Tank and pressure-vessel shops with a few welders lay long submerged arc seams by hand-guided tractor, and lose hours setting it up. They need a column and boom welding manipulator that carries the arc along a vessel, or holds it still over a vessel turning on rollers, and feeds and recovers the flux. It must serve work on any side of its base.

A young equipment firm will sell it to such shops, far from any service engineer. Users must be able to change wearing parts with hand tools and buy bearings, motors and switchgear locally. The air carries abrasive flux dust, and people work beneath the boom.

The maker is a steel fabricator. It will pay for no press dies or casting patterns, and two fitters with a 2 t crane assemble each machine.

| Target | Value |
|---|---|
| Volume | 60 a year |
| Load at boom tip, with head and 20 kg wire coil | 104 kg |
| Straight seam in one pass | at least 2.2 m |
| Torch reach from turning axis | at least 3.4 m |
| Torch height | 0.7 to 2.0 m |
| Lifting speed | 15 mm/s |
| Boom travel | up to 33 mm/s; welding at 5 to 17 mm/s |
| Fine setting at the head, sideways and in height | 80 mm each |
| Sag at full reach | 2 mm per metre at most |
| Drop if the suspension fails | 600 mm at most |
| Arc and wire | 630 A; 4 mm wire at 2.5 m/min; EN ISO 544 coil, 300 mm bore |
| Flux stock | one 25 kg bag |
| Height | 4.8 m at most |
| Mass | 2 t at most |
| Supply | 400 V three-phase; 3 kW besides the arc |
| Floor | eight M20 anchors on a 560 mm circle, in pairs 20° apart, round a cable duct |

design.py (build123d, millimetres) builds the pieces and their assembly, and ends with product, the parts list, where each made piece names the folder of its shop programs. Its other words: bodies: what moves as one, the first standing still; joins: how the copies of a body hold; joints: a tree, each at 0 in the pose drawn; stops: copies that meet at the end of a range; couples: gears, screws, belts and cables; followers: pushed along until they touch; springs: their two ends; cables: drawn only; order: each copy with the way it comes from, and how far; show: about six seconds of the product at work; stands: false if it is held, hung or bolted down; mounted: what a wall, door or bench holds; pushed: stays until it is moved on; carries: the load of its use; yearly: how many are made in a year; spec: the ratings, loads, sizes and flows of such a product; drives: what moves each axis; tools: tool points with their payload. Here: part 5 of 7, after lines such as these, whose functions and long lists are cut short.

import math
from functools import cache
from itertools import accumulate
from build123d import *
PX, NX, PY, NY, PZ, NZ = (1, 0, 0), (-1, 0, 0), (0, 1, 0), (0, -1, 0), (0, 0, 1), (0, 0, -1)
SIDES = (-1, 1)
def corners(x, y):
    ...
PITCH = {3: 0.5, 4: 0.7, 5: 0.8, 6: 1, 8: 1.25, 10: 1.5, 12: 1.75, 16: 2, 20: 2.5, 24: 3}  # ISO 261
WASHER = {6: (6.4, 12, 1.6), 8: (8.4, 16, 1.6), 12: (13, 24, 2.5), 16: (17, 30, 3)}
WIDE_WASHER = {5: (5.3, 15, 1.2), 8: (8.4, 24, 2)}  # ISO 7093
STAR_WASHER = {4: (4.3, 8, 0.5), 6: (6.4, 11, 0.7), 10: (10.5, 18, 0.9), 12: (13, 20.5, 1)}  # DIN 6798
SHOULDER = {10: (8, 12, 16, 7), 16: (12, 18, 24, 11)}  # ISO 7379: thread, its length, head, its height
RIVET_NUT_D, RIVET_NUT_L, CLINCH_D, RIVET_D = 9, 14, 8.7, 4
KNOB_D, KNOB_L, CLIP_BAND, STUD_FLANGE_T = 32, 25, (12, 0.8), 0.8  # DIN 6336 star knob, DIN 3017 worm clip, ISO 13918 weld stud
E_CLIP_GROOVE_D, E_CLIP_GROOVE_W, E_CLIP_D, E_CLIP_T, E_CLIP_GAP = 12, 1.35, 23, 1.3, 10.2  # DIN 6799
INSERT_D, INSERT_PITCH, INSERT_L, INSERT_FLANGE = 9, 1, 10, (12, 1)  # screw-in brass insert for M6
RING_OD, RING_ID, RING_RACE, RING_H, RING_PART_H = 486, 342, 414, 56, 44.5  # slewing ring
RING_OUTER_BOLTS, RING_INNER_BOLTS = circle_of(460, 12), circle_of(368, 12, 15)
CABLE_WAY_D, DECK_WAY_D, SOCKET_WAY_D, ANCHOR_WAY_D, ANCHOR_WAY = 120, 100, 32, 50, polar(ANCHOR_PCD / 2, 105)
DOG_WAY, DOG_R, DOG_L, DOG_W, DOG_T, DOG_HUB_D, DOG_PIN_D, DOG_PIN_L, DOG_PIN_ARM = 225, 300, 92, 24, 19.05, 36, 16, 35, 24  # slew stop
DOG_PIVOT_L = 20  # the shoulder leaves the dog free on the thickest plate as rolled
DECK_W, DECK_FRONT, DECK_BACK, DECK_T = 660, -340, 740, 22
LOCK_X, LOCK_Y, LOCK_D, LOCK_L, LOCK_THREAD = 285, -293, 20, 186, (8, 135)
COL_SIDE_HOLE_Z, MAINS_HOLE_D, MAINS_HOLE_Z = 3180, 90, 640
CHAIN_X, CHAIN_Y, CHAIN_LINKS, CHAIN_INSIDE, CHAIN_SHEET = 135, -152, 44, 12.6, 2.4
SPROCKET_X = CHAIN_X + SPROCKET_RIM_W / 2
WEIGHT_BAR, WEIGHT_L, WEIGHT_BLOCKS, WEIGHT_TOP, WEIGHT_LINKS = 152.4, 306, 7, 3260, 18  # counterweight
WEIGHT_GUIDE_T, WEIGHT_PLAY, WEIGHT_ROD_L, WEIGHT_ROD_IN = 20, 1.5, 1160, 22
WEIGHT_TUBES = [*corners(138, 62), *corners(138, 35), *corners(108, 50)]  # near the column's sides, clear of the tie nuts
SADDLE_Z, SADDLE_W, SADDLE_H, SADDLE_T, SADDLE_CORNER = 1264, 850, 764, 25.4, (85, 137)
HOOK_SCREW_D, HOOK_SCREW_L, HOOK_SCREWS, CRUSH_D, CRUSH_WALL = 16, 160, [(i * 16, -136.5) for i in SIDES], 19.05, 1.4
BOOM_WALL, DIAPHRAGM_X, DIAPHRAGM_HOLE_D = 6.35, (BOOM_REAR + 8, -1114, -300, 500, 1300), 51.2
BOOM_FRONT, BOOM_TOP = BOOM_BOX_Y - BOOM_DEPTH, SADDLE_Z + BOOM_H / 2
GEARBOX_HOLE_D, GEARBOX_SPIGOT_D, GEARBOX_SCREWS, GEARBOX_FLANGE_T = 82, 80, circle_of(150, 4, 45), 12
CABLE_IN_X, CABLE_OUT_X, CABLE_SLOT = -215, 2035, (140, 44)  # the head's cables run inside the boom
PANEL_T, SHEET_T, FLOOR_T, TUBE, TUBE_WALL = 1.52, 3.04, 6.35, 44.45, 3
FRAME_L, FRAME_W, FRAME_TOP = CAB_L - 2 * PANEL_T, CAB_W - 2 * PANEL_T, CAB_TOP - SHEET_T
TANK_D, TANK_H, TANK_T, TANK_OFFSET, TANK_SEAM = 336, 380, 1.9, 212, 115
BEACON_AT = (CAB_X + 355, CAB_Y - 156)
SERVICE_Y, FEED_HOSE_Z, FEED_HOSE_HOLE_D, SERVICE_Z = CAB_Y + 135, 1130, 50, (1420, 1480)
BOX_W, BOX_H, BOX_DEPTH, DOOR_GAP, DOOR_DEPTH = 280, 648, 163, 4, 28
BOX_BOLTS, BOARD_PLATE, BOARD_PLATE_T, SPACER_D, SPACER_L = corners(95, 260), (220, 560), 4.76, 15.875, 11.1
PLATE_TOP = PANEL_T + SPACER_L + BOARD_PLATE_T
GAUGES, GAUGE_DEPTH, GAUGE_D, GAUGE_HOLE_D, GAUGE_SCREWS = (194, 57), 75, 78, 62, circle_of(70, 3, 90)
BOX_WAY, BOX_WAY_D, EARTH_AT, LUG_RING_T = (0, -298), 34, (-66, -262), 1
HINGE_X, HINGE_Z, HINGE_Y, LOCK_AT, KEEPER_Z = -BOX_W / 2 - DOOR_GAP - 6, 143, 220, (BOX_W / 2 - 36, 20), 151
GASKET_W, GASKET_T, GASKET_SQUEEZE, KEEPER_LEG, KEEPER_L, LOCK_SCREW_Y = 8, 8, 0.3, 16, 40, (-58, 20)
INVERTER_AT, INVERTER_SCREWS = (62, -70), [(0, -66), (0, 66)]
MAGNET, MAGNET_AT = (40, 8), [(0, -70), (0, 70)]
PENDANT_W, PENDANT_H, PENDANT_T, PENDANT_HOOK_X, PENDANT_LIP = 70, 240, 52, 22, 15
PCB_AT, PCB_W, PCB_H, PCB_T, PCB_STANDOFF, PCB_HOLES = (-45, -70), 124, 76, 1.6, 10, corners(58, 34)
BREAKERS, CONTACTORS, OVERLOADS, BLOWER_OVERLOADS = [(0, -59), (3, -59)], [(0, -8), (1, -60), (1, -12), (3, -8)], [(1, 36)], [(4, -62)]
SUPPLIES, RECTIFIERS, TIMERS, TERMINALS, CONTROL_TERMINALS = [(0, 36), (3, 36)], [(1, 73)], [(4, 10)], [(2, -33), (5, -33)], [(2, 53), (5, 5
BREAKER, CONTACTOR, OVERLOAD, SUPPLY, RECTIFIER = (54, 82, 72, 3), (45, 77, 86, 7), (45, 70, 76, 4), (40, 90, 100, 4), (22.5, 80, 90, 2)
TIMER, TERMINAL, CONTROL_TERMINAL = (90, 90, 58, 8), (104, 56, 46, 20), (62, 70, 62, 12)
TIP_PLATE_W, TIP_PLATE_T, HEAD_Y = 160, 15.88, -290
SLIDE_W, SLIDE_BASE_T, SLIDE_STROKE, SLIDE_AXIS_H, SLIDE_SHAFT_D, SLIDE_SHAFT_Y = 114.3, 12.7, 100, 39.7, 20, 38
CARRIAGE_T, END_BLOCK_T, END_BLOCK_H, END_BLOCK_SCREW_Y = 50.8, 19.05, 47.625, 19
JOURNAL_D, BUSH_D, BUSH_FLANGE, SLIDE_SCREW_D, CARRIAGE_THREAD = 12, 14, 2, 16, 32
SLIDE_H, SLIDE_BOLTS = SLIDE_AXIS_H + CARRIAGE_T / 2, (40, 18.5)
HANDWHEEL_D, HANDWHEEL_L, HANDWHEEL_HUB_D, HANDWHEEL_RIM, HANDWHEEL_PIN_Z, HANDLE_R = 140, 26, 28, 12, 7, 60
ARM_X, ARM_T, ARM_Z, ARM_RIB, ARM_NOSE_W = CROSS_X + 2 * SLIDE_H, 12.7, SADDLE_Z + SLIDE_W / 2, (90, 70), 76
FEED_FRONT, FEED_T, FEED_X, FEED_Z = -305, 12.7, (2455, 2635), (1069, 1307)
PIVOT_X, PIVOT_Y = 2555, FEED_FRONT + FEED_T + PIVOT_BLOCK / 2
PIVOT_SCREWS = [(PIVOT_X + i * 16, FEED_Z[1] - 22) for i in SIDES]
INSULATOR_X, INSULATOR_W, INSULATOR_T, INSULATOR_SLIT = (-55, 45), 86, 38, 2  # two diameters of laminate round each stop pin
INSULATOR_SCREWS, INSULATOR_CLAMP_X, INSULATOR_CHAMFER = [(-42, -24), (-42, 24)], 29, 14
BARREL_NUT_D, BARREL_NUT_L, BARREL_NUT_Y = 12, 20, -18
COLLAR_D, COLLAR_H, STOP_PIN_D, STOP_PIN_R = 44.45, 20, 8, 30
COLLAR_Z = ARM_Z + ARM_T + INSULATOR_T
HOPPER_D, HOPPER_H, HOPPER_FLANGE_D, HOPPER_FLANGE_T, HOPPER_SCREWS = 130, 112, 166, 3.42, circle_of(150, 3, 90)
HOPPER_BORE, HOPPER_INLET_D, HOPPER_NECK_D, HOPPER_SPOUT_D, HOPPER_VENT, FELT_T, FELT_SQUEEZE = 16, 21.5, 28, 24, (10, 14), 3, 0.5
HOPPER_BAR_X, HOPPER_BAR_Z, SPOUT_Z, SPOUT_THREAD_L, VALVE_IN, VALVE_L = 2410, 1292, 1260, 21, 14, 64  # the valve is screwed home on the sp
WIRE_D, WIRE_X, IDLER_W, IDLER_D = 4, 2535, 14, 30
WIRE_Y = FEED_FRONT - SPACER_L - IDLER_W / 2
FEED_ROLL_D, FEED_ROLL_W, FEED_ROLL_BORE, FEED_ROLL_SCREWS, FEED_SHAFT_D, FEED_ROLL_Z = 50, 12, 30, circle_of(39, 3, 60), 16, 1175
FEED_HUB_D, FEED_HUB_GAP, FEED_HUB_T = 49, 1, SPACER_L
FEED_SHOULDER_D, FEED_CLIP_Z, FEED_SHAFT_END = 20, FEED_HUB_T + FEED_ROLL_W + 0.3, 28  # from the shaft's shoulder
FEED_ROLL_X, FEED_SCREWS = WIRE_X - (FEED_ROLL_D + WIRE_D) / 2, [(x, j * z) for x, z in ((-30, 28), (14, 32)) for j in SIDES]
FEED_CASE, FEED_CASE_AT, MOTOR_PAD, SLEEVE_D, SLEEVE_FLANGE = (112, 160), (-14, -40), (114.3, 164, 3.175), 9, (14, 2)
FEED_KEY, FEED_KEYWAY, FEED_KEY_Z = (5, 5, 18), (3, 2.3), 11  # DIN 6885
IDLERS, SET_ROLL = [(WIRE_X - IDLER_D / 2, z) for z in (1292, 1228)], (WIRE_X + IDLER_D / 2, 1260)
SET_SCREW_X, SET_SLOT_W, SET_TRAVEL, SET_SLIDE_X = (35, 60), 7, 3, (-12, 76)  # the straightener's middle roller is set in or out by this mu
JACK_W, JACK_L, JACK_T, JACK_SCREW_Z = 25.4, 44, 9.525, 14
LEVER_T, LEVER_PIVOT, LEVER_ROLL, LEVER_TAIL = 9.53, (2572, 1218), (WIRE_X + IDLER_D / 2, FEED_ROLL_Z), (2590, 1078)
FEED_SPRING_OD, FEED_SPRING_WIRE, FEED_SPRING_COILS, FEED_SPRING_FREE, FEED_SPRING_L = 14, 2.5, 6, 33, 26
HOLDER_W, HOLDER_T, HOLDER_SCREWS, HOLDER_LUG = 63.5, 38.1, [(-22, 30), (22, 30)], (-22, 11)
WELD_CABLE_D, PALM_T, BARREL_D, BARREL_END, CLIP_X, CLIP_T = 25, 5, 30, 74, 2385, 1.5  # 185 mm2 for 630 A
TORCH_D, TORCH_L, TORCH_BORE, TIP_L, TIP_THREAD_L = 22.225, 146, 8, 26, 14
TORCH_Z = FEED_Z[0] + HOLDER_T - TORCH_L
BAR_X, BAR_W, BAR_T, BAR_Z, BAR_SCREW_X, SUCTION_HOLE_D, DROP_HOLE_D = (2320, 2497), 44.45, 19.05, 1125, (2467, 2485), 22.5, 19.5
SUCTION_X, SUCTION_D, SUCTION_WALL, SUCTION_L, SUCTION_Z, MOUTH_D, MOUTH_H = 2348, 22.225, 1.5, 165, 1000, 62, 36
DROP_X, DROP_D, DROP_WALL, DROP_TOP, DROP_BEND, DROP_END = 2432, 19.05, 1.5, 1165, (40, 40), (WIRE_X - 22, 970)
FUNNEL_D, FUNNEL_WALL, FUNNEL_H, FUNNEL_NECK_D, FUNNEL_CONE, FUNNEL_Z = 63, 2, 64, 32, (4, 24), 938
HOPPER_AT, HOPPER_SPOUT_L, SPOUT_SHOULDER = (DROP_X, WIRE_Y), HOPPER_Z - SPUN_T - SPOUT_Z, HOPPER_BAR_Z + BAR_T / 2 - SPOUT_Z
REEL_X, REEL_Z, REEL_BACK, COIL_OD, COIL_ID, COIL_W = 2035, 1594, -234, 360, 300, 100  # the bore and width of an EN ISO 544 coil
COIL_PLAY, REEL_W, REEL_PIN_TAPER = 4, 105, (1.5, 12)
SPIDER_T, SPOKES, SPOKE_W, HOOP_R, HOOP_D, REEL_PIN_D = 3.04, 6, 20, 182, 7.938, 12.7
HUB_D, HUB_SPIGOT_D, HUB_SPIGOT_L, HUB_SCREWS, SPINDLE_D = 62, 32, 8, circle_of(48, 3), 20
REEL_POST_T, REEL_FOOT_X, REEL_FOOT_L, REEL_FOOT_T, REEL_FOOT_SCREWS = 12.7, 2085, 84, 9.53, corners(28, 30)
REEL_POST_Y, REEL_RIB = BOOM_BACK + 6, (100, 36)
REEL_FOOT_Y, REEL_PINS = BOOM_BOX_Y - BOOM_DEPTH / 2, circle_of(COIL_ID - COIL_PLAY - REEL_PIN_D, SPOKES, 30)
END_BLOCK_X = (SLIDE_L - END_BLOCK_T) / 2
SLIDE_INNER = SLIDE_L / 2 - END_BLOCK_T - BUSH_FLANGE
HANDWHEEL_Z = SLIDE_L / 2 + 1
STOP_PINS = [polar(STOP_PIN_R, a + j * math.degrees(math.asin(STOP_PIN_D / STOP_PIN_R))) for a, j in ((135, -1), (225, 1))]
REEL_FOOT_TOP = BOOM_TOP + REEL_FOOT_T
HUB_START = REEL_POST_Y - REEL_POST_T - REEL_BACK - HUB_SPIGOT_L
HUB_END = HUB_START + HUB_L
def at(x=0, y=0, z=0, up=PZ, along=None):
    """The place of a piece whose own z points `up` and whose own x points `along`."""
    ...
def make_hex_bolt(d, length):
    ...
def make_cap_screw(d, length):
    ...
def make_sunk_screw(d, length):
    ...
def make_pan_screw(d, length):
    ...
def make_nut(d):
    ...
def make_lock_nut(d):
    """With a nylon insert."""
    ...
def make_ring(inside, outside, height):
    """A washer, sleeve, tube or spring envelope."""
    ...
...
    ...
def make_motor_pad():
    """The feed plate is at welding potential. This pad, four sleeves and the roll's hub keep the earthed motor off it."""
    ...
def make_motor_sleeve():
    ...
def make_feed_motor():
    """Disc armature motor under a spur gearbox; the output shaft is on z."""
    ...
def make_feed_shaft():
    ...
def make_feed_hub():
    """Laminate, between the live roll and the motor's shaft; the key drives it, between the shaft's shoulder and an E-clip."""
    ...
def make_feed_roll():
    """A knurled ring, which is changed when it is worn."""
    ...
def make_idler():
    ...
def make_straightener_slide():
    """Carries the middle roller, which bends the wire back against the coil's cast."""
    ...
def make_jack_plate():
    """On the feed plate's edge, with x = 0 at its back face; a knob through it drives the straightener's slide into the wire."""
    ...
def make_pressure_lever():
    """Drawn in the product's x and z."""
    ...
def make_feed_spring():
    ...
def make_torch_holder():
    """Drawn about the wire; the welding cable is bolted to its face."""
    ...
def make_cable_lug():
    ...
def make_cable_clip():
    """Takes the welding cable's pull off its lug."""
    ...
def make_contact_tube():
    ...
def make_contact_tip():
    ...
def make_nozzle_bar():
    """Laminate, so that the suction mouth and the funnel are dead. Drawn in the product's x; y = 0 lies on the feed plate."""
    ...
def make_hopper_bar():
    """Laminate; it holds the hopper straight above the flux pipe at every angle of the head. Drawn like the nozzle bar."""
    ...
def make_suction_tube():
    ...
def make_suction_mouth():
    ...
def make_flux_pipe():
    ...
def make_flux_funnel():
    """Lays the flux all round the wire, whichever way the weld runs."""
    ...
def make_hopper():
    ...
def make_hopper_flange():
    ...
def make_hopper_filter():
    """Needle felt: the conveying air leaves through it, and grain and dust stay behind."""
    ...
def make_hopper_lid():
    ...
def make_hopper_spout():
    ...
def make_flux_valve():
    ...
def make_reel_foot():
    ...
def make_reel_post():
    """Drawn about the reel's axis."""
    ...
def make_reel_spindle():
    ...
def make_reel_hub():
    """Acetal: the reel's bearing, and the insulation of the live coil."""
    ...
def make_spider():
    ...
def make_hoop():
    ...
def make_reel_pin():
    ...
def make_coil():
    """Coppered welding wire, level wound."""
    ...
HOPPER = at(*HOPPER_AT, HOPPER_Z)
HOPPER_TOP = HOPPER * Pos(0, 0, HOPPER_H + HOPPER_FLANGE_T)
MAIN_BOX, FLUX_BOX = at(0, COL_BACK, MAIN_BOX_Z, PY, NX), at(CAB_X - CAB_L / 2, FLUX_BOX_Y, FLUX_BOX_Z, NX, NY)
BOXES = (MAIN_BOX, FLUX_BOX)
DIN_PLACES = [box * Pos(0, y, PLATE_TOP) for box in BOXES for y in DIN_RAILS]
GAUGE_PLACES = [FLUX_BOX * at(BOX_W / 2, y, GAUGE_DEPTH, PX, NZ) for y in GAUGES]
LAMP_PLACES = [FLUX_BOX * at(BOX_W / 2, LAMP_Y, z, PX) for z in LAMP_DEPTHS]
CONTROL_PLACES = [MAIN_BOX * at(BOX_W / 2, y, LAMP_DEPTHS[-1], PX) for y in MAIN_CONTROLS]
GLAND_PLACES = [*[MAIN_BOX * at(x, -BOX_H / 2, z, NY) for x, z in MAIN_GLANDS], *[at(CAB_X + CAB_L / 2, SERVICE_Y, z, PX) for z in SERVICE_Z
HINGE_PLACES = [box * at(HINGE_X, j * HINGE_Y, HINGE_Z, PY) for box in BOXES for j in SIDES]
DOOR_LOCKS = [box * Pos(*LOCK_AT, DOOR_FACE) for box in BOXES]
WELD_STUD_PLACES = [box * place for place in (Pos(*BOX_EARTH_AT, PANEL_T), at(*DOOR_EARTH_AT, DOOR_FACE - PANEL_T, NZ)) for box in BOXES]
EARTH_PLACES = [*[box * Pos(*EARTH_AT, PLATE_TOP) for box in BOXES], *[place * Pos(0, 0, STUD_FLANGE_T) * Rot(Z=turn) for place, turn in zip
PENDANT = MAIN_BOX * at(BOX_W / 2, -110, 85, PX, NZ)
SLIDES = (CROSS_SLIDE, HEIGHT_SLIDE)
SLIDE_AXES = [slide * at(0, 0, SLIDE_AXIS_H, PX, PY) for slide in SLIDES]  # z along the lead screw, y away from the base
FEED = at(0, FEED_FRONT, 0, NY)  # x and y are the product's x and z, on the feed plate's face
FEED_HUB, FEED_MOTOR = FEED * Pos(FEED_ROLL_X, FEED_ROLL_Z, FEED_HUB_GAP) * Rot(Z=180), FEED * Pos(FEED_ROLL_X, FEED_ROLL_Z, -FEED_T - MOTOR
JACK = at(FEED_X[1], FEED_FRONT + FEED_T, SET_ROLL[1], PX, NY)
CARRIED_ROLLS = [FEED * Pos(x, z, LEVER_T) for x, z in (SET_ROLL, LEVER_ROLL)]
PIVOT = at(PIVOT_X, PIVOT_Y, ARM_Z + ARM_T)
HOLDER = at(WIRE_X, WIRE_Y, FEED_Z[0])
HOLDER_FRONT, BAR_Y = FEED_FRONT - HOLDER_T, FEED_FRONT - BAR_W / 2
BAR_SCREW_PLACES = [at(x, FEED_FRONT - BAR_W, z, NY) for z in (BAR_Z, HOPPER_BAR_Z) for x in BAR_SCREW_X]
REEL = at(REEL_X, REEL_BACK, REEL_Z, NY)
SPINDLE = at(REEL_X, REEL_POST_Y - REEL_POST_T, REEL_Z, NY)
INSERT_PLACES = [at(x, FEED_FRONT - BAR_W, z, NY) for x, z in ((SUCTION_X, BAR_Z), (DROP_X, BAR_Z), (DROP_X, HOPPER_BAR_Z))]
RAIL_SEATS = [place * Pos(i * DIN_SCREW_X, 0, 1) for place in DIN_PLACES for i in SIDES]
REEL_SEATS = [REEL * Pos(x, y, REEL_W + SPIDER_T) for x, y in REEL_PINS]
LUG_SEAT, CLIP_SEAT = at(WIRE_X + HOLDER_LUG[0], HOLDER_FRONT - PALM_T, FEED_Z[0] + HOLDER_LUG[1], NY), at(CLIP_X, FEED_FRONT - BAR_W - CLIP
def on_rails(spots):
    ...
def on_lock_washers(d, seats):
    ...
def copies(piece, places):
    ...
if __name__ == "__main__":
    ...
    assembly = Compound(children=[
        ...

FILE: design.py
        *copies(make_hinge_pin(), HINGE_PLACES),  # Hinge pin
        *copies(make_hinge_socket(), HINGE_PLACES),  # Hinge socket
        *copies(make_keeper(), [box * at(BOX_W / 2 - PANEL_T, LOCK_AT[1], KEEPER_Z + PANEL_T, NZ, NY) for box in BOXES]),  # Keeper
        *copies(make_lock_plate(), DOOR_LOCKS),  # Door lock
        *copies(make_lock_handle(), DOOR_LOCKS),  # Door handle
        *copies(make_pan_screw(3, 8), [place * Pos(0, y, 3) for place in DOOR_LOCKS for y in LOCK_SCREW_Y]),  # Door lock screw
        *copies(make_nut(3), [place * at(0, y, -PANEL_T, NZ) for place in DOOR_LOCKS for y in LOCK_SCREW_Y]),  # Door lock nut
        *copies(make_spacer(), [*[box * Pos(x, y, PANEL_T) for box in BOXES for x, y in BOX_BOLTS], *[FEED * Pos(x, z) for x, z in IDLERS]]),  # Spacer
        *copies(make_mounting_plate(), [box * Pos(0, 0, PANEL_T + SPACER_L) for box in BOXES]),  # Mounting plate
        *copies(make_cap_screw(8, 30), [box * Pos(x, y, PLATE_TOP) for box in BOXES for x, y in BOX_BOLTS]),  # Box screw
        *copies(make_nut(8), [FLUX_BOX * at(x, y, -PANEL_T, NZ) for x, y in BOX_BOLTS]),  # Box nut
        FLUX_BOX * Pos(*BOX_WAY, -PANEL_T) * make_grommet(BOX_WAY_D, BOX_WAY_D, 2 * PANEL_T),  # Box grommet-1
        *copies(make_pan_screw(6, 12), [place * at(z=-BOARD_PLATE_T, up=NZ) for place in EARTH_PLACES[:2]]),  # Earth stud
        *copies(make_weld_stud(), WELD_STUD_PLACES),  # Weld stud
        *copies(make_ring(*STAR_WASHER[6]), EARTH_PLACES),  # Earth lock washer
        *copies(make_earth_lug(), [place * Pos(0, 0, STAR_WASHER[6][2]) for place in EARTH_PLACES]),  # Earth lug
        *copies(make_nut(6), [place * Pos(0, 0, STAR_WASHER[6][2] + LUG_RING_T) for place in EARTH_PLACES]),  # Earth nut
        *copies(make_din_rail(), DIN_PLACES),  # Top-hat rail
        *copies(make_ring(*STAR_WASHER[4]), RAIL_SEATS),  # Rail lock washer
        *copies(make_pan_screw(4, 8), on_lock_washers(4, RAIL_SEATS)),  # Rail screw
        *copies(make_switchgear(*BREAKER), on_rails(BREAKERS)),  # Breaker
        *copies(make_switchgear(*CONTACTOR), on_rails(CONTACTORS)),  # Contactor
        *copies(make_switchgear(*OVERLOAD), on_rails(OVERLOADS)),  # Overload relay
        *copies(make_switchgear(*OVERLOAD), on_rails(BLOWER_OVERLOADS)),  # Blower overload relay
        *copies(make_switchgear(*SUPPLY), on_rails(SUPPLIES)),  # Control supply
        *copies(make_switchgear(*RECTIFIER), on_rails(RECTIFIERS)),  # Brake rectifier
        *copies(make_switchgear(*TIMER), on_rails(TIMERS)),  # Cycle timer
        *copies(make_switchgear(*TERMINAL), on_rails(TERMINALS)),  # Terminal strip
        *copies(make_switchgear(*CONTROL_TERMINAL), on_rails(CONTROL_TERMINALS)),  # Control strip
        MAIN_BOX * Pos(*INVERTER_AT, PLATE_TOP) * make_inverter(),  # Inverter-1
        *copies(make_pan_screw(4, 8), [MAIN_BOX * Pos(*INVERTER_AT, PLATE_TOP + 4) * Pos(x, y) for x, y in INVERTER_SCREWS]),  # Inverter screw
        *copies(make_standoff(), [MAIN_BOX * Pos(*PCB_AT, PLATE_TOP) * Pos(x, y) for x, y in PCB_HOLES]),  # Standoff
        MAIN_BOX * Pos(*PCB_AT, PLATE_TOP + PCB_STANDOFF) * make_relay_board(),  # Relay board-1
        *copies(make_pan_screw(3, 6), [MAIN_BOX * Pos(*PCB_AT, PLATE_TOP + PCB_STANDOFF + PCB_T) * Pos(x, y) for x, y in PCB_HOLES]),  # Board screw
        LAMP_PLACES[0] * make_panel_device(25, 11),  # Red lamp-1
        *copies(make_panel_device(25, 11), [LAMP_PLACES[1], CONTROL_PLACES[0]]),  # Amber lamp
        LAMP_PLACES[2] * make_panel_device(25, 11),  # Green lamp-1
        CONTROL_PLACES[1] * make_panel_device(40, 26),  # Emergency stop-1
        CONTROL_PLACES[2] * make_panel_device(46, 20),  # Isolator-1
        *copies(make_nut(22), [*[place * at(z=-PANEL_T, up=NZ) for place in LAMP_PLACES + CONTROL_PLACES], at(*BEACON_AT, FRAME_TOP, NZ)]),  # Panel nut
        *copies(make_gland(), GLAND_PLACES),  # Cable gland
        *copies(make_nut(25), [place * at(z=-PANEL_T, up=NZ) for place in GLAND_PLACES]),  # Gland nut
        *copies(make_gauge(), GAUGE_PLACES),  # Gauge
        *copies(make_gauge_dial(), GAUGE_PLACES),  # Gauge dial
        *copies(make_gauge_hand(), GAUGE_PLACES),  # Gauge hand
        *copies(make_pan_screw(3, 8), [place * Pos(x, y, 2) for place in GAUGE_PLACES for x, y in GAUGE_SCREWS]),  # Gauge screw
        *copies(make_nut(3), [place * at(x, y, -PANEL_T, NZ) for place in GAUGE_PLACES for x, y in GAUGE_SCREWS]),  # Gauge nut
        PENDANT * make_pendant(),  # Pendant-1
        *copies(make_magnet(), [PENDANT * Pos(x, y) for x, y in MAGNET_AT]),  # Pendant magnet
        *copies(make_pendant_hook(), [PENDANT * at(i * PENDANT_HOOK_X + SHEET_T / 2, -PENDANT_H / 2, 0, NX, PZ) for i in SIDES]),  # Pendant hook
        # head slides
        *copies(make_slide_base(), SLIDES),  # Slide base

        *copies(make_sunk_screw(8, 25), [slide * Pos(y, x, SLIDE_BASE_T) for slide in SLIDES for x, y in corners(*SLIDE_BOLTS)]),  # Slide screw
        *copies(make_end_block(), [axis * Pos(0, 0, i * END_BLOCK_X - END_BLOCK_T / 2) for axis in SLIDE_AXES for i in SIDES]),  # End block
        *copies(make_cap_screw(8, 25), [slide * at(x, y, 0, NZ) for slide in SLIDES for x, y in corners(END_BLOCK_X, END_BLOCK_SCREW_Y)]),  # End block screw
        *copies(make_slide_bush(), [axis * at(z=i * (SLIDE_INNER + BUSH_FLANGE), up=(0, 0, i)) for axis in SLIDE_AXES for i in SIDES]),  # Slide bush
        *copies(make_pin(SLIDE_SHAFT_D, 256), [axis * Pos(i * SLIDE_SHAFT_Y, 0, -128) for axis in SLIDE_AXES for i in SIDES]),  # Guide shaft
        *copies(make_carriage(), [slide * Pos(0, 0, SLIDE_AXIS_H) for slide in SLIDES]),  # Carriage
        *copies(make_lead_screw(), SLIDE_AXES),  # Lead screw
        *copies(make_handwheel(), [axis * Pos(0, 0, HANDWHEEL_Z) for axis in SLIDE_AXES]),  # Handwheel
        *copies(make_pin(4, HANDWHEEL_HUB_D), [axis * at(-HANDWHEEL_HUB_D / 2, 0, HANDWHEEL_Z + HANDWHEEL_PIN_Z, PX) for axis in SLIDE_AXES]),  # Handwheel pin
        *copies(make_crank_handle(), [axis * Pos(0, HANDLE_R, HANDWHEEL_Z + HANDWHEEL_L) for axis in SLIDE_AXES]),  # Crank handle
        # welding head
        at(ARM_X, HEAD_Y, SADDLE_Z, PX) * make_arm_flange(),  # Arm flange-1
        *copies(make_cap_screw(8, 25), [at(ARM_X + ARM_T, HEAD_Y + y, SADDLE_Z + z, PX) for z, y in corners(*SLIDE_BOLTS)]),  # Arm screw
        at(PIVOT_X, PIVOT_Y, ARM_Z) * make_arm_plate(),  # Arm plate-1
        at(ARM_X + ARM_T, HEAD_Y - BOOM_WALL / 2, ARM_Z, PY) * make_rib(*ARM_RIB),  # Arm rib-1
        PIVOT * make_insulator(),  # Insulator clamp-1
        *copies(make_ring(*WIDE_WASHER[8]), [PIVOT * Pos(x, y, INSULATOR_T) for x, y in INSULATOR_SCREWS]),  # Insulator washer
        *copies(make_cap_screw(8, 50), [PIVOT * Pos(x, y, INSULATOR_T + WIDE_WASHER[8][2]) for x, y in INSULATOR_SCREWS]),  # Insulator screw
        *copies(make_pin(STOP_PIN_D, 30), [PIVOT * Pos(x, y, INSULATOR_T - 13) for x, y in STOP_PINS]),  # Stop pin
        PIVOT * at(INSULATOR_CLAMP_X, INSULATOR_W / 2 + WIDE_WASHER[8][2], INSULATOR_T / 2, PY, NX) * make_clamp_lever(),  # Clamp lever-1
        PIVOT * at(INSULATOR_CLAMP_X, INSULATOR_W / 2, INSULATOR_T / 2, PY) * make_ring(*WIDE_WASHER[8]),  # Clamp washer-1
        PIVOT * at(INSULATOR_CLAMP_X, BARREL_NUT_Y, INSULATOR_T / 2, PY) * make_barrel_nut(),  # Clamp nut-1
        at(PIVOT_X, PIVOT_Y, FEED_Z[1]) * make_pivot_block(),  # Pivot block-1
        at(PIVOT_X, PIVOT_Y, FEED_Z[1]) * Rot(Z=135) * make_pivot_spindle(),  # Pivot spindle-1
        at(PIVOT_X, PIVOT_Y, COLLAR_Z) * Rot(Z=135) * make_pivot_collar(),  # Pivot collar-1
        at(PIVOT_X, PIVOT_Y, COLLAR_Z) * Rot(Z=135) * at(-COLLAR_D / 2, 0, COLLAR_H / 2, PX) * make_pin(STOP_PIN_D, 60),  # Collar pin-1
        FEED * Pos(0, 0, -FEED_T) * make_feed_plate(),  # Feed plate-1
        *copies(make_sunk_screw(8, 25), [FEED * Pos(x, z) for x, z in PIVOT_SCREWS]),  # Feed plate screw
        FEED_MOTOR * make_motor_pad(),  # Motor pad-1
        FEED_MOTOR * make_feed_motor(),  # Feed motor-1
        FEED_MOTOR * Rot(Z=180) * make_feed_shaft(),  # Feed shaft-1
        *copies(make_motor_sleeve(), [FEED * Pos(FEED_ROLL_X + x, FEED_ROLL_Z + z) for x, z in FEED_SCREWS]),  # Motor sleeve
        *copies(make_cap_screw(6, 30), [FEED * Pos(FEED_ROLL_X + x, FEED_ROLL_Z + z, SLEEVE_FLANGE[1]) for x, z in FEED_SCREWS]),  # Feed motor screw
        FEED_HUB * at(FEED_SHAFT_D / 2 - FEED_KEYWAY[0], 0, FEED_KEY_Z, PX, PZ) * make_key(FEED_KEY),  # Feed key-1
        FEED_HUB * make_feed_hub(),  # Feed hub-1
        FEED_HUB * Pos(0, 0, FEED_HUB_T) * make_feed_roll(),  # Feed roll-1
        *copies(make_cap_screw(4, 20), [FEED_HUB * Pos(x, y, FEED_HUB_T + FEED_ROLL_W) for x, y in FEED_ROLL_SCREWS]),  # Feed roll screw
        FEED_HUB * Pos(0, 0, FEED_CLIP_Z) * Rot(Z=180) * make_e_clip(),  # Feed clip-1
        FEED * Pos(*SET_ROLL) * make_straightener_slide(),  # Straightener slide-1
        *copies(make_cap_screw(6, 20), [FEED * Pos(*SET_ROLL, LEVER_T) * Pos(x, 0) for x in SET_SCREW_X]),  # Setting screw
        JACK * make_jack_plate(),  # Jack plate-1
        *copies(make_cap_screw(5, 20), [JACK * Pos(FEED_T / 2, j * JACK_SCREW_Z, JACK_T) for j in SIDES]),  # Jack plate screw
        FEED * at(SET_ROLL[0] + SET_SLIDE_X[1] + KNOB_L, SET_ROLL[1], LEVER_T / 2, PX) * make_star_knob(6, KNOB_L),  # Star knob-1
        *copies(make_idler(), [*[FEED * Pos(x, z, SPACER_L) for x, z in IDLERS], *[place * Pos(0, 0, WASHER[8][2]) for place in CARRIED_ROLLS]]),  # Wire roller
        *copies(make_cap_screw(8, 35), [FEED * Pos(x, z, SPACER_L + IDLER_W) for x, z in IDLERS]),  # Straightener screw
        FEED * make_pressure_lever(),  # Pressure lever-1
        FEED * Pos(*LEVER_PIVOT) * make_shoulder_screw(10, 10),  # Lever pivot-1
        *copies(make_ring(*WASHER[8]), [place * Pos(0, 0, k * (WASHER[8][2] + IDLER_W)) for k in range(2) for place in CARRIED_ROLLS]),  # Roller washer
        *copies(make_cap_screw(8, 25), [place * Pos(0, 0, 2 * WASHER[8][2] + IDLER_W) for place in CARRIED_ROLLS]),  # Roller screw
        FEED * at(*LEVER_TAIL, LEVER_T / 2, PX) * make_feed_spring(),  # Feed spring-1
        FEED * at(LEVER_TAIL[0] + FEED_SPRING_L, LEVER_TAIL[1], LEVER_T / 2, PX) * make_ring(*WIDE_WASHER[5]),  # Pressure washer-1
        FEED * at(LEVER_TAIL[0] + FEED_SPRING_L + WIDE_WASHER[5][2], LEVER_TAIL[1], LEVER_T / 2, PX) * make_star_knob(5, 60),  # Pressure screw-1
        HOLDER * make_torch_holder(),  # Torch holder-1
        *copies(make_cap_screw(6, 50), [at(WIRE_X + x, HOLDER_FRONT, FEED_Z[0] + z, NY) for x, z in HOLDER_SCREWS]),  # Holder screw
        at(WIRE_X + HOLDER_LUG[0], HOLDER_FRONT, FEED_Z[0] + HOLDER_LUG[1], NY) * make_cable_lug(),  # Cable lug-1
        LUG_SEAT * make_ring(*STAR_WASHER[10]),  # Lug lock washer-1
        LUG_SEAT * Pos(0, 0, STAR_WASHER[10][2]) * make_hex_bolt(10, 20),  # Lug screw-1
        at(WIRE_X, WIRE_Y, TORCH_Z) * make_contact_tube(),  # Contact tube-1
        at(WIRE_X, WIRE_Y - TORCH_D / 2 - 12, FEED_Z[0] + HOLDER_T / 2, NY) * make_stud(8, 12),  # Torch set screw-1
        at(WIRE_X, WIRE_Y, TORCH_Z) * make_contact_tip(),  # Contact tip-1
        at(0, FEED_FRONT, BAR_Z) * make_nozzle_bar(),  # Nozzle bar-1
        at(0, FEED_FRONT, HOPPER_BAR_Z) * make_hopper_bar(),  # Hopper bar-1
        *copies(make_insert(), INSERT_PLACES),  # Bar insert
        *copies(make_ring(*WASHER[6]), BAR_SCREW_PLACES),  # Bar washer
        *copies(make_cap_screw(6, 55), [place * Pos(0, 0, WASHER[6][2]) for place in BAR_SCREW_PLACES]),  # Bar screw
        at(CLIP_X, FEED_FRONT - BAR_W, BAR_Z, NY) * make_cable_clip(),  # Cable clip-1
        CLIP_SEAT * make_ring(*STAR_WASHER[6]),  # Clip lock washer-1
        CLIP_SEAT * Pos(0, 0, STAR_WASHER[6][2]) * make_cap_screw(6, 16),  # Clip screw-1
        at(SUCTION_X, BAR_Y, SUCTION_Z - 8) * make_suction_tube(),  # Suction tube-1
        at(SUCTION_X, BAR_Y, SUCTION_Z - MOUTH_H) * make_suction_mouth(),  # Suction mouth-1
        at(*HOPPER_AT, DROP_TOP) * make_flux_pipe(),  # Flux pipe-1
        at(WIRE_X, WIRE_Y, FUNNEL_Z) * make_flux_funnel(),  # Flux funnel-1
        *copies(make_stud(6, 16), [at(x, y - d / 2 - 16, BAR_Z, NY) for x, y, d in ((SUCTION_X, BAR_Y, SUCTION_D), (*HOPPER_AT, DROP_D))]),  # Nozzle set screw
        HOPPER * make_hopper(),  # Hopper-1
        HOPPER * Pos(0, 0, HOPPER_H) * make_hopper_flange(),  # Hopper flange-1
        HOPPER_TOP * make_hopper_filter(),  # Hopper filter-1
        HOPPER_TOP * Pos(0, 0, FELT_T - FELT_SQUEEZE) * make_hopper_lid(),  # Hopper lid-1
        *copies(make_thumb_screw(), [HOPPER_TOP * Pos(x, y, FELT_T - FELT_SQUEEZE + TANK_T) for x, y in HOPPER_SCREWS]),  # Lid screw
        at(*HOPPER_AT, SPOUT_Z) * make_hopper_spout(),  # Hopper spout-1
        at(DROP_X, WIRE_Y - HOPPER_SPOUT_D / 2 - KNOB_L, HOPPER_BAR_Z, NY) * make_star_knob(6, KNOB_L),  # Star knob-2
        at(*HOPPER_AT, SPOUT_Z + VALVE_IN) * make_flux_valve(),  # Flux valve-1
        # wire reel
        at(REEL_FOOT_X, REEL_FOOT_Y, BOOM_TOP) * make_reel_foot(),  # Reel foot-1
        *copies(make_cap_screw(6, 16), [at(REEL_FOOT_X + x, REEL_FOOT_Y + y, REEL_FOOT_TOP) for x, y in REEL_FOOT_SCREWS]),  # Reel foot screw
        at(REEL_X, REEL_POST_Y, REEL_Z, NY) * make_reel_post(),  # Reel post-1
        at(REEL_FOOT_X + BOOM_WALL / 2, REEL_POST_Y - REEL_POST_T, REEL_FOOT_TOP, NX, NY) * make_rib(*REEL_RIB),  # Reel rib-1
        SPINDLE * make_reel_spindle(),  # Reel spindle-1
        SPINDLE * Pos(0, 0, HUB_START) * make_reel_hub(),  # Reel hub-1
        *copies(make_spider(), [REEL * Pos(0, 0, z) for z in (-SPIDER_T, REEL_W)]),  # Reel spider
        *copies(make_hoop(), [REEL * Pos(0, 0, z) for z in (-SPIDER_T / 2, REEL_W + SPIDER_T / 2)]),  # Reel hoop
        *copies(make_reel_pin(), [REEL * Pos(x, y) for x, y in REEL_PINS]),  # Reel pin
        *copies(make_ring(*STAR_WASHER[6]), REEL_SEATS),  # Reel lock washer
        *copies(make_cap_screw(6, 12), on_lock_washers(6, REEL_SEATS)),  # Reel screw
        *copies(make_pan_screw(6, 16), [REEL * at(x, y, -SPIDER_T, NZ) for x, y in HUB_SCREWS]),  # Hub screw
        REEL * Pos(0, -COIL_PLAY / 2) * make_coil(),  # Wire coil-1
        SPINDLE * Pos(0, 0, HUB_END) * make_ring(*WASHER[16]),  # Brake washer-1
        SPINDLE * Pos(0, 0, HUB_END + WASHER[16][2]) * make_ring(*WASHER[16][:2], 0.5),  # Brake spring-1
        SPINDLE * Pos(0, 0, HUB_END + WASHER[16][2] + 0.6) * make_lock_nut(16),  # Brake nut-1
    ])


# ================================================================ product
BLUE, BLACK, YELLOW, GREY, OLIVE = "#08aee8 paint", "#232426 paint", "#eccd17 paint", "#c6cbd0 paint", "#66772f paint"
GREASED, ZINC, DARK, BRIGHT = "#b39632 steel", "zinc steel", "blackened steel", "steel"
S235, S355, C45, DC01, ALLOY = "mild steel S235", "structural steel S355", "steel C45", "steel DC01", "alloy steel 42CrMo4"
ALUMINIUM, ACETAL, LAMINATE, BROWN = "aluminium 6061-T6", "acetal (POM)", "phenolic laminate", "#2b2320 plastic"
PIECES, COUNT = {}, {}


def made(name, count, material, finish, **more):
    PIECES[name], COUNT[name] = {"folder": name.lower().replace(" ", "_"), "material": material, "finish": finish, **more}, count


def bought(name, count, sold_as, finish=None, grams=None, material=None, **more):
    given = {"finish": finish, "grams": grams, "material": material or grams and "steel"}
    PIECES[name], COUNT[name] = {"bought": sold_as, **{k: v for k, v in given.items() if v}, **more}, count


def thread(d, start, end, male=False, pitch=None):
    return {"male": male, "d": d, "pitch": pitch or PITCH[d], "from": list(start), "to": list(end)}


for name, count, material, finish in [
    ("Anchor flange", 1, S235, BLACK), ("Lock bar", 2, S235, DARK), ("Side kerb", 2, S235, BLACK), ("Rear kerb", 1, S235, BLACK), ("Front kerb", 2, S235, BLACK),
    ("Column foot", 1, S235, BLUE), ("Column front", 1, S235, BLUE), ("Column left side", 1, S235, BLUE), ("Column right side", 1, S235, BLUE), ("Column back", 1, S235, BLUE),
    ("Column rail", 2, C45, GREASED), ("Gusset", 4, S235, BLUE), ("Column ear", 2, S235, BLUE), ("Lift stop", 2, S235, BLACK), ("Stop block", 2, S235, BLACK), ("Stop tube", 2 + len(WEIGHT_TUBES), S235, DARK), ("Weight floor", 1, S235, BLUE), ("Drag chain bracket", 1, S235, BLUE),
    ("Drive plate", 1, S235, BLACK), ("Sprocket", 2, C45, DARK), ("Shaft washer", 2, S235, DARK), ("Weight block", WEIGHT_BLOCKS, S235, BLACK),
    ("Weight guide", 2, ACETAL, "black plastic"),
    ("Saddle plate", 1, S235, BLACK), ("Roller pad", 8, S235, BLACK), ("Drag chain block", 2, S235, BLACK), ("Roller pin", 8, ALLOY, DARK), ("Guide roller", 8, C45, BRIGHT),
    ("Pin washer", 8, S235, DARK), ("Striker", 4, S355, BLACK), ("Striker stay", 2, S355, BLACK), ("Drag chain arm", 1, S235, BLACK), ("Rocker lug", 2, S355, BLACK), ("Rocker beam", 1, S355, BLACK),
    ("Catch hook", 1, S355, BLACK), ("Rocker web", 1, S235, BLACK), ("Catch spring", 1, "spring steel", ZINC), ("Buffer", 3, S235, DARK), ("Pinion", 1, C45, DARK),
    ("Boom rail plate", 1, S235, BLUE), ("Boom rail", 2, C45, "#7d7550 steel"), ("Boom bottom", 1, S235, BLUE), ("Boom top", 1, S235, BLUE), ("Diaphragm", len(DIAPHRAGM_X), S235, BLUE),
    ("Conduit", 1, S235, BLUE), ("Boom front", 1, S235, BLUE), ("Tip plate", 1, S235, BLACK), ("Hanger boss", 4, S235, BLUE), ("Rack", 1, C45, BRIGHT), ("Chain tray", 1, DC01, BLACK), ("Shelf", 1, S355, BLUE),
    ("Boom pipe", 2, S235, "#6f6a68 paint"), ("Pipe seat", 2, S235, BLACK), ("Pipe clamp", 2, S235, BLACK),
    ("Frame post", 4, S235, GREY), ("Long frame rail", 4, S235, GREY), ("Cross frame rail", 4, S235, GREY), ("Hanger", 2, S235, GREY), ("Cabinet floor", 1, S235, GREY),
    ("Cabinet roof", 1, DC01, GREY), ("Front panel", 1, DC01, YELLOW), ("Back panel", 1, DC01, YELLOW), ("Box panel", 1, DC01, YELLOW), ("Hose panel", 1, DC01, YELLOW),
    ("Dust tank", 1, DC01, GREY), ("Flux tank", 1, DC01, GREY), ("Dust lid", 1, DC01, GREY), ("Flux lid", 1, DC01, GREY), ("Flux cone", 1, DC01, GREY), ("Spout", 5, S235, GREY),
    ("Hose nipple", 2, S235, GREY), ("Pulse pipe", 1, S235, GREY), ("Slag screen", 1, DC01, ZINC), ("Chamber base", 1, S235, GREY), ("Chamber shell", 1, S235, GREY),
    ("Chamber lid", 1, S235, GREY), ("Dip tube", 1, S235, GREY),
    ("Main box", 1, DC01, GREY), ("Flux box", 1, DC01, YELLOW), ("Door gasket", 2, "foam", "black rubber"), ("Box rim", 2, DC01, GREY), ("Keeper", 2, DC01, GREY), ("Spacer", 10, S235, ZINC),
    ("Mounting plate", 2, S235, ZINC), ("Relay board", 1, "FR4", "green plastic"),
    ("Slide base", 2, S235, DARK), ("End block", 4, S235, DARK), ("Carriage", 2, "cast iron", DARK), ("Handwheel", 2, ALUMINIUM, "aluminium"),
    ("Arm flange", 1, S235, BLACK), ("Arm plate", 1, S235, BLACK), ("Arm rib", 1, S235, BLACK), ("Insulator clamp", 1, LAMINATE, BROWN),
    ("Pivot block", 1, S235, ZINC), ("Pivot spindle", 1, S355, ZINC), ("Pivot collar", 1, S235, ZINC), ("Feed plate", 1, ALUMINIUM, "aluminium"), ("Feed roll", 1, C45, BRIGHT),
    ("Straightener slide", 1, S235, ZINC), ("Pressure lever", 1, S235, ZINC), ("Feed spring", 1, "spring steel", ZINC), ("Torch holder", 1, "copper", "copper"), ("Nozzle bar", 1, LAMINATE, BROWN),
    ("Suction tube", 1, S235, ZINC), ("Suction mouth", 1, S235, BLACK), ("Flux pipe", 1, S235, ZINC), ("Hopper", 1, DC01, YELLOW), ("Hopper lid", 1, DC01, YELLOW),
    ("Reel foot", 1, S235, YELLOW), ("Reel post", 1, S235, YELLOW), ("Reel rib", 1, S235, YELLOW), ("Reel spindle", 1, S355, YELLOW), ("Reel hub", 1, ACETAL, "black plastic"),
    ("Reel spider", 2, DC01, ZINC), ("Reel hoop", 2, S235, ZINC), ("Reel pin", SPOKES, S235, ZINC),
    ("Stop dog", 1, S355, DARK), ("Slew peg", 1, S355, BLACK), ("Rocker toe", 2, S355, BLACK), ("Crush tube", 2, S235, DARK), ("Gearbox plate", 1, S235, DARK),
    ("Screen ledge", 1, DC01, GREY), ("Screen rim", 1, DC01, ZINC), ("Screen bail", 1, S235, ZINC), ("Pendant hook", 2, DC01, GREY),
    ("Motor pad", 1, LAMINATE, BROWN), ("Feed hub", 1, LAMINATE, BROWN), ("Jack plate", 1, S235, ZINC), ("Flux funnel", 1, S235, ZINC),
    ("Hopper bar", 1, LAMINATE, BROWN), ("Hopper flange", 1, S235, YELLOW), ("Hopper filter", 1, "felt", "white felt"), ("Rocker pin", 2, ALLOY, BRIGHT),
]:
    made(name, count, material, finish)
made("Platform", 1, S235, "#8b8f94 paint", threads=[thread(LOCK_D, (i * LOCK_X, LOCK_Y, 0), (i * LOCK_X, LOCK_Y, DECK_T)) for i in SIDES])
made("Lock screw", 2, S355, BRIGHT, threads=[thread(LOCK_D, (0, 0, LOCK_THREAD[0]), (0, 0, LOCK_THREAD[1]), True)])
made("Chain anchor", 4, ALLOY, DARK, threads=[thread(12, (0, 0, 0), (0, 0, 27))])
made("Main door", 1, DC01, GREY, folder="door")
made("Flux door", 1, DC01, YELLOW, folder="door")
made("Contact tube", 1, "copper", "tin", threads=[thread(12, (0, 0, 0), (0, 0, TIP_THREAD_L + 3))])
made("Hopper spout", 1, S235, YELLOW, threads=[thread(HOPPER_SPOUT_D, (0, 0, 0), (0, 0, SPOUT_THREAD_L), True)])
made("Contact tip", 1, "copper", "copper", threads=[thread(12, (0, 0, 3), (0, 0, TIP_THREAD_L), True)])

for name, count, size in [
    ("Ring washer", 12, "ISO7089 M12"), ("Ring bolt", 12, "ISO4017 M12x60"), ("Platform screw", 12, "ISO10642 M12x45"), ("Source bolt", 4, "ISO4017 M10x20"), ("Switch screw", 8, "ISO4762 M4x35"),
    ("Drag end screw", 8, "ISO10642 M4x10"), ("Reducer bolt", 4, "ISO4017 M12x30"), ("Tie rod", 2, f"ROD M12x{WEIGHT_ROD_L}"), ("Tie washer", 2, "ISO7089 M12"), ("Tie nut", 4, "ISO4032 M12"),
    ("Dog pin", 2, "ISO2338 16x35"), ("Rocker set screw", 2, "ISO4026 M6x8"), ("Spring screw", 2, "ISO4762 M8x35"), ("Spring nut", 2, "ISO4035 M8"),
    ("Buffer screw", 6, "ISO10642 M10x40"), ("Gearbox bolt", 3, "ISO4017 M10x30"), ("Pinion set screw", 1, "ISO4026 M6x10"), ("Rack screw", 12, "ISO10642 M8x40"),
    ("Tray screw", 3, "ISO7045 M6x10"), ("Shelf screw", 3, "ISO4762 M6x10"), ("Hanger bolt", 4, "ISO4017 M12x35"), ("Panel screw", 28, "ISO7045 M6x12"),
    ("Sight screw", 2, "ISO7045 M4x12"), ("Sight nut", 2, "ISO4032 M4"), ("Valve seal", 1, "ORING 54x3"), ("Filter nut", 3, "CLINCH M6"), ("Filter screw", 3, "ISO4762 M6x12"), ("Valve screw", 2, "ISO4762 M6x16"),
    ("Chamber screw", 4, "ISO4762 M6x20"), ("Blower screw", 4, "ISO4762 M6x12"), ("Air set screw", 2, "ISO4762 M6x12"), ("Door lock screw", 4, "ISO7045 M3x8"),
    ("Box screw", 8, "ISO4762 M8x30"), ("Box nut", 4, "ISO4032 M8"), ("Rail screw", 12, "ISO7045 M4x8"), ("Inverter screw", 2, "ISO7045 M4x8"), ("Board screw", 4, "ISO7045 M3x6"),
    ("Gauge screw", 6, "ISO7045 M3x8"), ("Slide screw", 8, "ISO10642 M8x25"), ("End block screw", 8, "ISO4762 M8x25"), ("Handwheel pin", 2, "ISO2338 4x28"),
    ("Arm screw", 4, "ISO4762 M8x25"), ("Insulator screw", 2, "ISO4762 M8x50"), ("Collar pin", 1, "ISO2338 8x60"),
    ("Feed plate screw", 2, "ISO10642 M8x25"), ("Feed motor screw", 4, "ISO4762 M6x30"), ("Feed clip", 1, f"DIN6799 {E_CLIP_GROOVE_D}"), ("Straightener screw", 2, "ISO4762 M8x35"),
    ("Roller washer", 4, "ISO7089 M8"), ("Roller screw", 2, "ISO4762 M8x25"), ("Holder screw", 2, "ISO4762 M6x50"), ("Lug screw", 1, "ISO4017 M10x20"),
    ("Torch set screw", 1, "ISO4026 M8x12"), ("Bar washer", 4, "ISO7089 M6"), ("Bar screw", 4, "ISO4762 M6x55"), ("Nozzle set screw", 2, "ISO4026 M6x16"), ("Reel foot screw", 4, "ISO4762 M6x16"),
    ("Reel screw", SPOKES, "ISO4762 M6x12"), ("Brake washer", 1, "ISO7089 M16"), ("Brake spring", 1, "DIN137 M16"), ("Brake nut", 1, "ISO7040 M16"),
    ("Latch rivet", 12, "RIVET 4x4"),  # closed-end blind rivets, which are airtight
    ("Gauge nut", 6, "ISO4032 M3"), ("Door lock nut", 4, "ISO4032 M3"), ("Setting screw", 2, "ISO4762 M6x20"), ("Clip screw", 1, "ISO4762 M6x16"),
    ("Pendant magnet", 2, "MAGNET 40x8"), ("Earth stud", 2, "ISO7045 M6x12"), ("Earth nut", 6, "ISO4032 M6"),
    ("Gearbox screw", 4, "ISO10642 M10x25"), ("Gearbox dowel", 2, "ISO2338 10x30"), ("Feed roll screw", 3, "ISO4762 M4x20"), ("Jack plate screw", 2, "ISO4762 M5x20"), ("Hub screw", 3, "ISO7045 M6x16"),
]:
    bought(name, count, size)
for name, count, size in [
    ("Foot bolt", 8, "ISO4017 M16x40"), ("Drive plate bolt", 4, "ISO4017 M12x50"), ("Drive plate nut", 4, "ISO4032 M12"), ("Shaft bolt", 2, "ISO4017 M12x30"), ("Pin nut", 8, "ISO4032 M24"),
    ("Pin bolt", 8, "ISO4017 M10x20"), ("Striker bolt", 8, "ISO4017 M10x40"), ("Anchor bolt", 2, "ISO4017 M12x55"), ("Clamp screw", 6, "ISO4762 M6x40"), ("Rocker bolt", 1, "ISO4017 M12x20"),
]:
    bought(name, count, size, DARK)

RING, ROLLER_BEARING = "four-point ball slewing ring, sealed, 486 x 342 x 56", "sealed double-row taper roller bearing 25 x 52 x 37"
SOURCE = "submerged arc power source 630 A, 400 V three-phase, with wire feed power supply 400 V to 42 V 5 A"
LIFT_UNIT = "brake motor 400 V 0.75 kW 1400 rpm with double worm gearbox 800:1 and slip clutch"
BOOM_UNIT = "inverter motor 400 V 0.55 kW 1400 rpm with helical worm gearbox 130:1"
FEED_UNIT = "wire feed motor 42 V DC 160 W 3000 rpm with gearbox 150:1"
GAUGE, BEACON, SIGHT_UNIT, DOOR_LOCK = "panel pressure gauge 60 mm, 0 to 1 MPa", "flashing beacon 24 V 2 W", "oval sight glass 105 x 22 with frame and gasket", "quarter-turn cabinet lock"
PANEL_THREAD = [thread(22, (0, 0, 0), (0, 0, -14), True, 1.5)]
bought("Slewing ring outer", 1, RING, DARK, 16000)
bought("Slewing ring inner", 1, RING, DARK, 14000, threads=[thread(12, (x, y, RING_H), (x, y, RING_H - RING_PART_H)) for x, y in RING_INNER_BOLTS])
bought("Power source", 1, SOURCE, "#24221f paint", 62000)
bought("Power source cover", 1, SOURCE, "#0c3c94 paint", 9000)
bought("Lift reducer", 1, LIFT_UNIT, OLIVE, 43000)
bought("Lift motor", 1, LIFT_UNIT, "#55574e paint", 15000)
bought("Lift shaft", 1, LIFT_UNIT, BRIGHT, 7000, threads=[thread(12, (0, 0, i * (SPROCKET_X - 1)), (0, 0, i * (SPROCKET_X - 31))) for i in SIDES])
bought("Boom gearbox", 1, BOOM_UNIT, "#3a3d40 paint", 8000, "aluminium", threads=[thread(10, (x, y, 0), (x, y, -GEARBOX_FLANGE_T)) for x, y in GEARBOX_SCREWS])
bought("Boom motor", 1, BOOM_UNIT, "#3a3d40 paint", 10000)
bought("Boom shaft", 1, BOOM_UNIT, BRIGHT, 1500)
bought("Feed motor", 1, FEED_UNIT, BLACK, 6000, threads=[thread(6, (x, y, 0), (x, y, -16)) for x, y in FEED_SCREWS])
bought("Feed shaft", 1, FEED_UNIT, BRIGHT, 200)
for name, links in (("Lift", CHAIN_LINKS), ("Weight", WEIGHT_LINKS)):
    bought(f"{name} chain", 2, f"duplex roller chain ISO 606 12A-2, end length of {links} links with connecting link", DARK, 57 * links)
bought("Bearing inner ring", 8, ROLLER_BEARING, BRIGHT, 140)
bought("Bearing outer ring", 8, ROLLER_BEARING, BRIGHT, 220)
for name, count, d, length, grams in (("Dog pivot", 1, DOG_PIN_D, DOG_PIVOT_L, 81), ("Hook screw", 2, HOOK_SCREW_D, HOOK_SCREW_L, 300), ("Lever pivot", 1, 10, 10, 22)):
    bought(name, count, f"shoulder screw ISO 7379 {d} x {length}, M{SHOULDER[d][0]}", DARK, grams, threads=[thread(SHOULDER[d][0], (0, 0, 0), (0, 0, -SHOULDER[d][1]), True)])
for name, count, d, length in (("Star knob", 2, 6, KNOB_L), ("Pressure screw", 1, 5, 60)):
    bought(name, count, f"star knob DIN 6336 {KNOB_D} mm with stud M{d}x{length}", "black plastic", 18, threads=[thread(d, (0, 0, 0), (0, 0, -length), True)])
bought("Lid screw", 3, "knurled thumb screw DIN 464 M5x10", ZINC, 15, threads=[thread(5, (0, 0, 0), (0, 0, -10), True)])
bought("Clamp nut", 1, "barrel nut M8, 12 x 20", ZINC, 13, threads=[thread(8, (0, 0, -BARREL_NUT_D / 2), (0, 0, BARREL_NUT_D / 2))])
bought("Weld stud", 4, "weld stud ISO 13918 PT M6x12", "copper", 3, threads=[thread(6, (0, 0, STUD_FLANGE_T), (0, 0, 12), True)])
bought("Motor sleeve", 4, "insulating shoulder washer M6, glass-filled nylon", "white plastic", 1, "plastic")
bought("Hose cuff", 6, "soft end cuff of a 25 mm flux hose", "#3a3938 rubber", 9, "rubber")
bought("Elbow cuff", 1, "soft end cuff of a 51 mm suction hose", "#3a3938 rubber", 13, "rubber")
bought("Hose clip", 6, "worm drive hose clip DIN 3017, 25 to 40", "chrome", 25)
bought("Elbow clip", 1, "worm drive hose clip DIN 3017, 40 to 60", "chrome", 32)
bought("Drain cap", 1, "rubber end cap for 50.8 tube", "black rubber", 20, "rubber")
bought("Sprocket key", 2, "parallel key DIN 6885 A 10x8x45", BRIGHT, 27)
bought("Pinion key", 1, "parallel key DIN 6885 A 8x7x36", BRIGHT, 15)
bought("Circlip", 8, "internal circlip DIN 472 52x2", DARK, 8, "spring steel", flexible=True)
bought("Limit switch", 4, "inductive limit switch 24 V, 10 mm range, PNP, normally closed", "#d9781e plastic", 90, "plastic")
bought("Drag chain end", 4, "drag chain end bracket 50 x 35", "black plastic", 60, "plastic")
bought("Insulator washer", 2, "wide washer ISO 7093 M8", ZINC, 6)
bought("Clamp washer", 1, "wide washer ISO 7093 M8", ZINC, 6)

for name, count, d, grams in (("Earth", 6, 6, 0.4), ("Blower", 4, 6, 0.4), ("Gearbox", 3, 10, 1), ("Reducer", 4, 12, 1.5), ("Shaft", 2, 12, 1.5), ("Anchor", 2, 12, 1.5),
                              ("Source", 4, 10, 1), ("Pin", 8, 10, 1), ("Tray", 3, 6, 0.4), ("Shelf", 3, 6, 0.4), ("Panel", 28, 6, 0.4), ("Air set", 2, 6, 0.4), ("Rail", 12, 4, 0.14),
                              ("Reel", SPOKES, 6, 0.4), ("Lug", 1, 10, 1), ("Clip", 1, 6, 0.4)):
    bought(f"{name} lock washer", count, f"serrated lock washer DIN 6798 M{d}", DARK, grams)
bought("Pressure washer", 1, "wide washer ISO 7093 M5", ZINC, 1.5)
bought("Rivet nut", 28, "blind rivet nut M6, flush head", ZINC, 4, threads=[thread(6, (0, 0, 0), (0, 0, RIVET_NUT_L))])
bought("Stop pin", 2, "grooved pin ISO 8740 8 x 30", BRIGHT, 12)
bought("Cable clip", 1, "rubber-lined P-clip 25 mm", ZINC, 14)
bought("Bar insert", 3, f"flanged screw-in brass insert M6, outside M{INSERT_D}x{INSERT_PITCH}, {INSERT_L} long", "brass", 4, "brass",
       threads=[thread(INSERT_D, (0, 0, 0), (0, 0, -INSERT_L), True, INSERT_PITCH), thread(6, (0, 0, INSERT_FLANGE[1]), (0, 0, -INSERT_L))])
bought("Feed key", 1, "parallel key DIN 6885 A 5x5x18", BRIGHT, 3)
bought("Earth lug", 6, "ring terminal M6, 4 mm2", "tin", 2, "copper")
for name, hole, grams in (("Platform", DECK_WAY_D, 22), ("Column", MAINS_HOLE_D, 14), ("Hose", FEED_HOSE_HOLE_D, 4), ("Box", BOX_WAY_D, 3)):
    bought(f"{name} grommet", 1, f"rubber grommet for a {hole} mm hole", "black rubber", grams, "rubber")
for name in ("Inlet", "Outlet"):
    bought(f"{name} grommet", 1, f"oval rubber grommet {CABLE_SLOT[0]} x {CABLE_SLOT[1]}", "black rubber", 14, "rubber")
bought("Lid seal", 2, "EPDM edge seal ring for a 336 mm drum", "black rubber", 90, "rubber")
bought("Lid elbow", 1, "butt weld elbow 90 degrees, 50.8 x 2", GREY, 280)
bought("Latch", 6, "toggle latch with padlock eye", "chrome", 55)
bought("Sight frame", 1, SIGHT_UNIT, "chrome", 70)
bought("Sight glass", 1, SIGHT_UNIT, "#1b1d20 plastic", 16, "glass")
bought("Level sensor", 2, "capacitive level sensor M12, 24 V", "chrome", 30, threads=[thread(12, (0, 0, 0), (0, 0, -22), True, 1)])
bought("Sensor nut", 2, "lock nut M12x1", "chrome", 4, threads=[thread(12, (0, 0, 0), (0, 0, 4), pitch=1)])
bought("Dust filter", 1, "polyester filter cartridge 180 x 280 with flange and gasket", "white plastic", 1400, "plastic")
bought("Fill valve", 1, "pneumatic pinch valve DN 50", "aluminium", 900, "aluminium")
bought("Air fitting", 1, "push-in fitting M12 with sealing ring, 8 mm", "brass", 25, "brass", threads=[thread(12, (0, 0, 0), (0, 0, -10), True)])
bought("Blower", 1, "side channel blower 400 V 1.5 kW", "aluminium", 19000, "aluminium")
bought("Air set", 1, "filter regulator with relief valve, pressure switch and solenoid valves 24 V", "#4b4f55 plastic", 1300, "aluminium")
bought("Beacon", 1, BEACON, "white plastic", 90, "plastic", threads=PANEL_THREAD)
bought("Beacon lens", 1, BEACON, "#d0141e plastic", 30, "plastic")
bought("Hinge pin", 4, "weld-on lift-off hinge 60 mm", ZINC, 45)
bought("Hinge socket", 4, "weld-on lift-off hinge 60 mm", ZINC, 35)
bought("Door lock", 2, DOOR_LOCK, "black plastic", 45, "zinc")
bought("Door handle", 2, DOOR_LOCK, "black plastic", 70, "zinc")
bought("Top-hat rail", 6, "top-hat rail EN 60715 35 x 7.5", ZINC, 70)
bought("Breaker", 2, "circuit breaker 400 V 10 A, three-pole", "white plastic", 350, "plastic")
bought("Contactor", 4, "contactor 400 V 12 A, coil 24 V, with two make and one break auxiliary contacts", "#3b3f45 plastic", 480, "plastic")
bought("Overload relay", 1, "overload relay 400 V 1.6 to 2.5 A with trip contact", "#3b3f45 plastic", 150, "plastic")
bought("Blower overload relay", 1, "overload relay 400 V 2.5 to 4 A with trip contact", "#3b3f45 plastic", 150, "plastic")
bought("Control supply", 2, "power supply 400 V to 24 V 2.5 A", "aluminium", 350, "plastic")
bought("Brake rectifier", 1, "brake rectifier 400 V to 180 V DC 1 A", "#2f6f3c plastic", 80, "plastic")
bought("Cycle timer", 1, "programmable timer relay 24 V, 6 inputs and 8 outputs", "#9a9c98 plastic", 260, "plastic")
bought("Terminal strip", 2, "terminal blocks 2.5 mm2, 24 A, with earth terminals, 20 way", "#9a9c98 plastic", 190, "plastic")
bought("Control strip", 2, "three-deck terminal blocks 1.5 mm2, 12 blocks, 36 way", "#9a9c98 plastic", 200, "plastic")
bought("Inverter", 1, "frequency inverter 400 V 0.75 kW", "#2a2d31 plastic", 1100, "plastic")
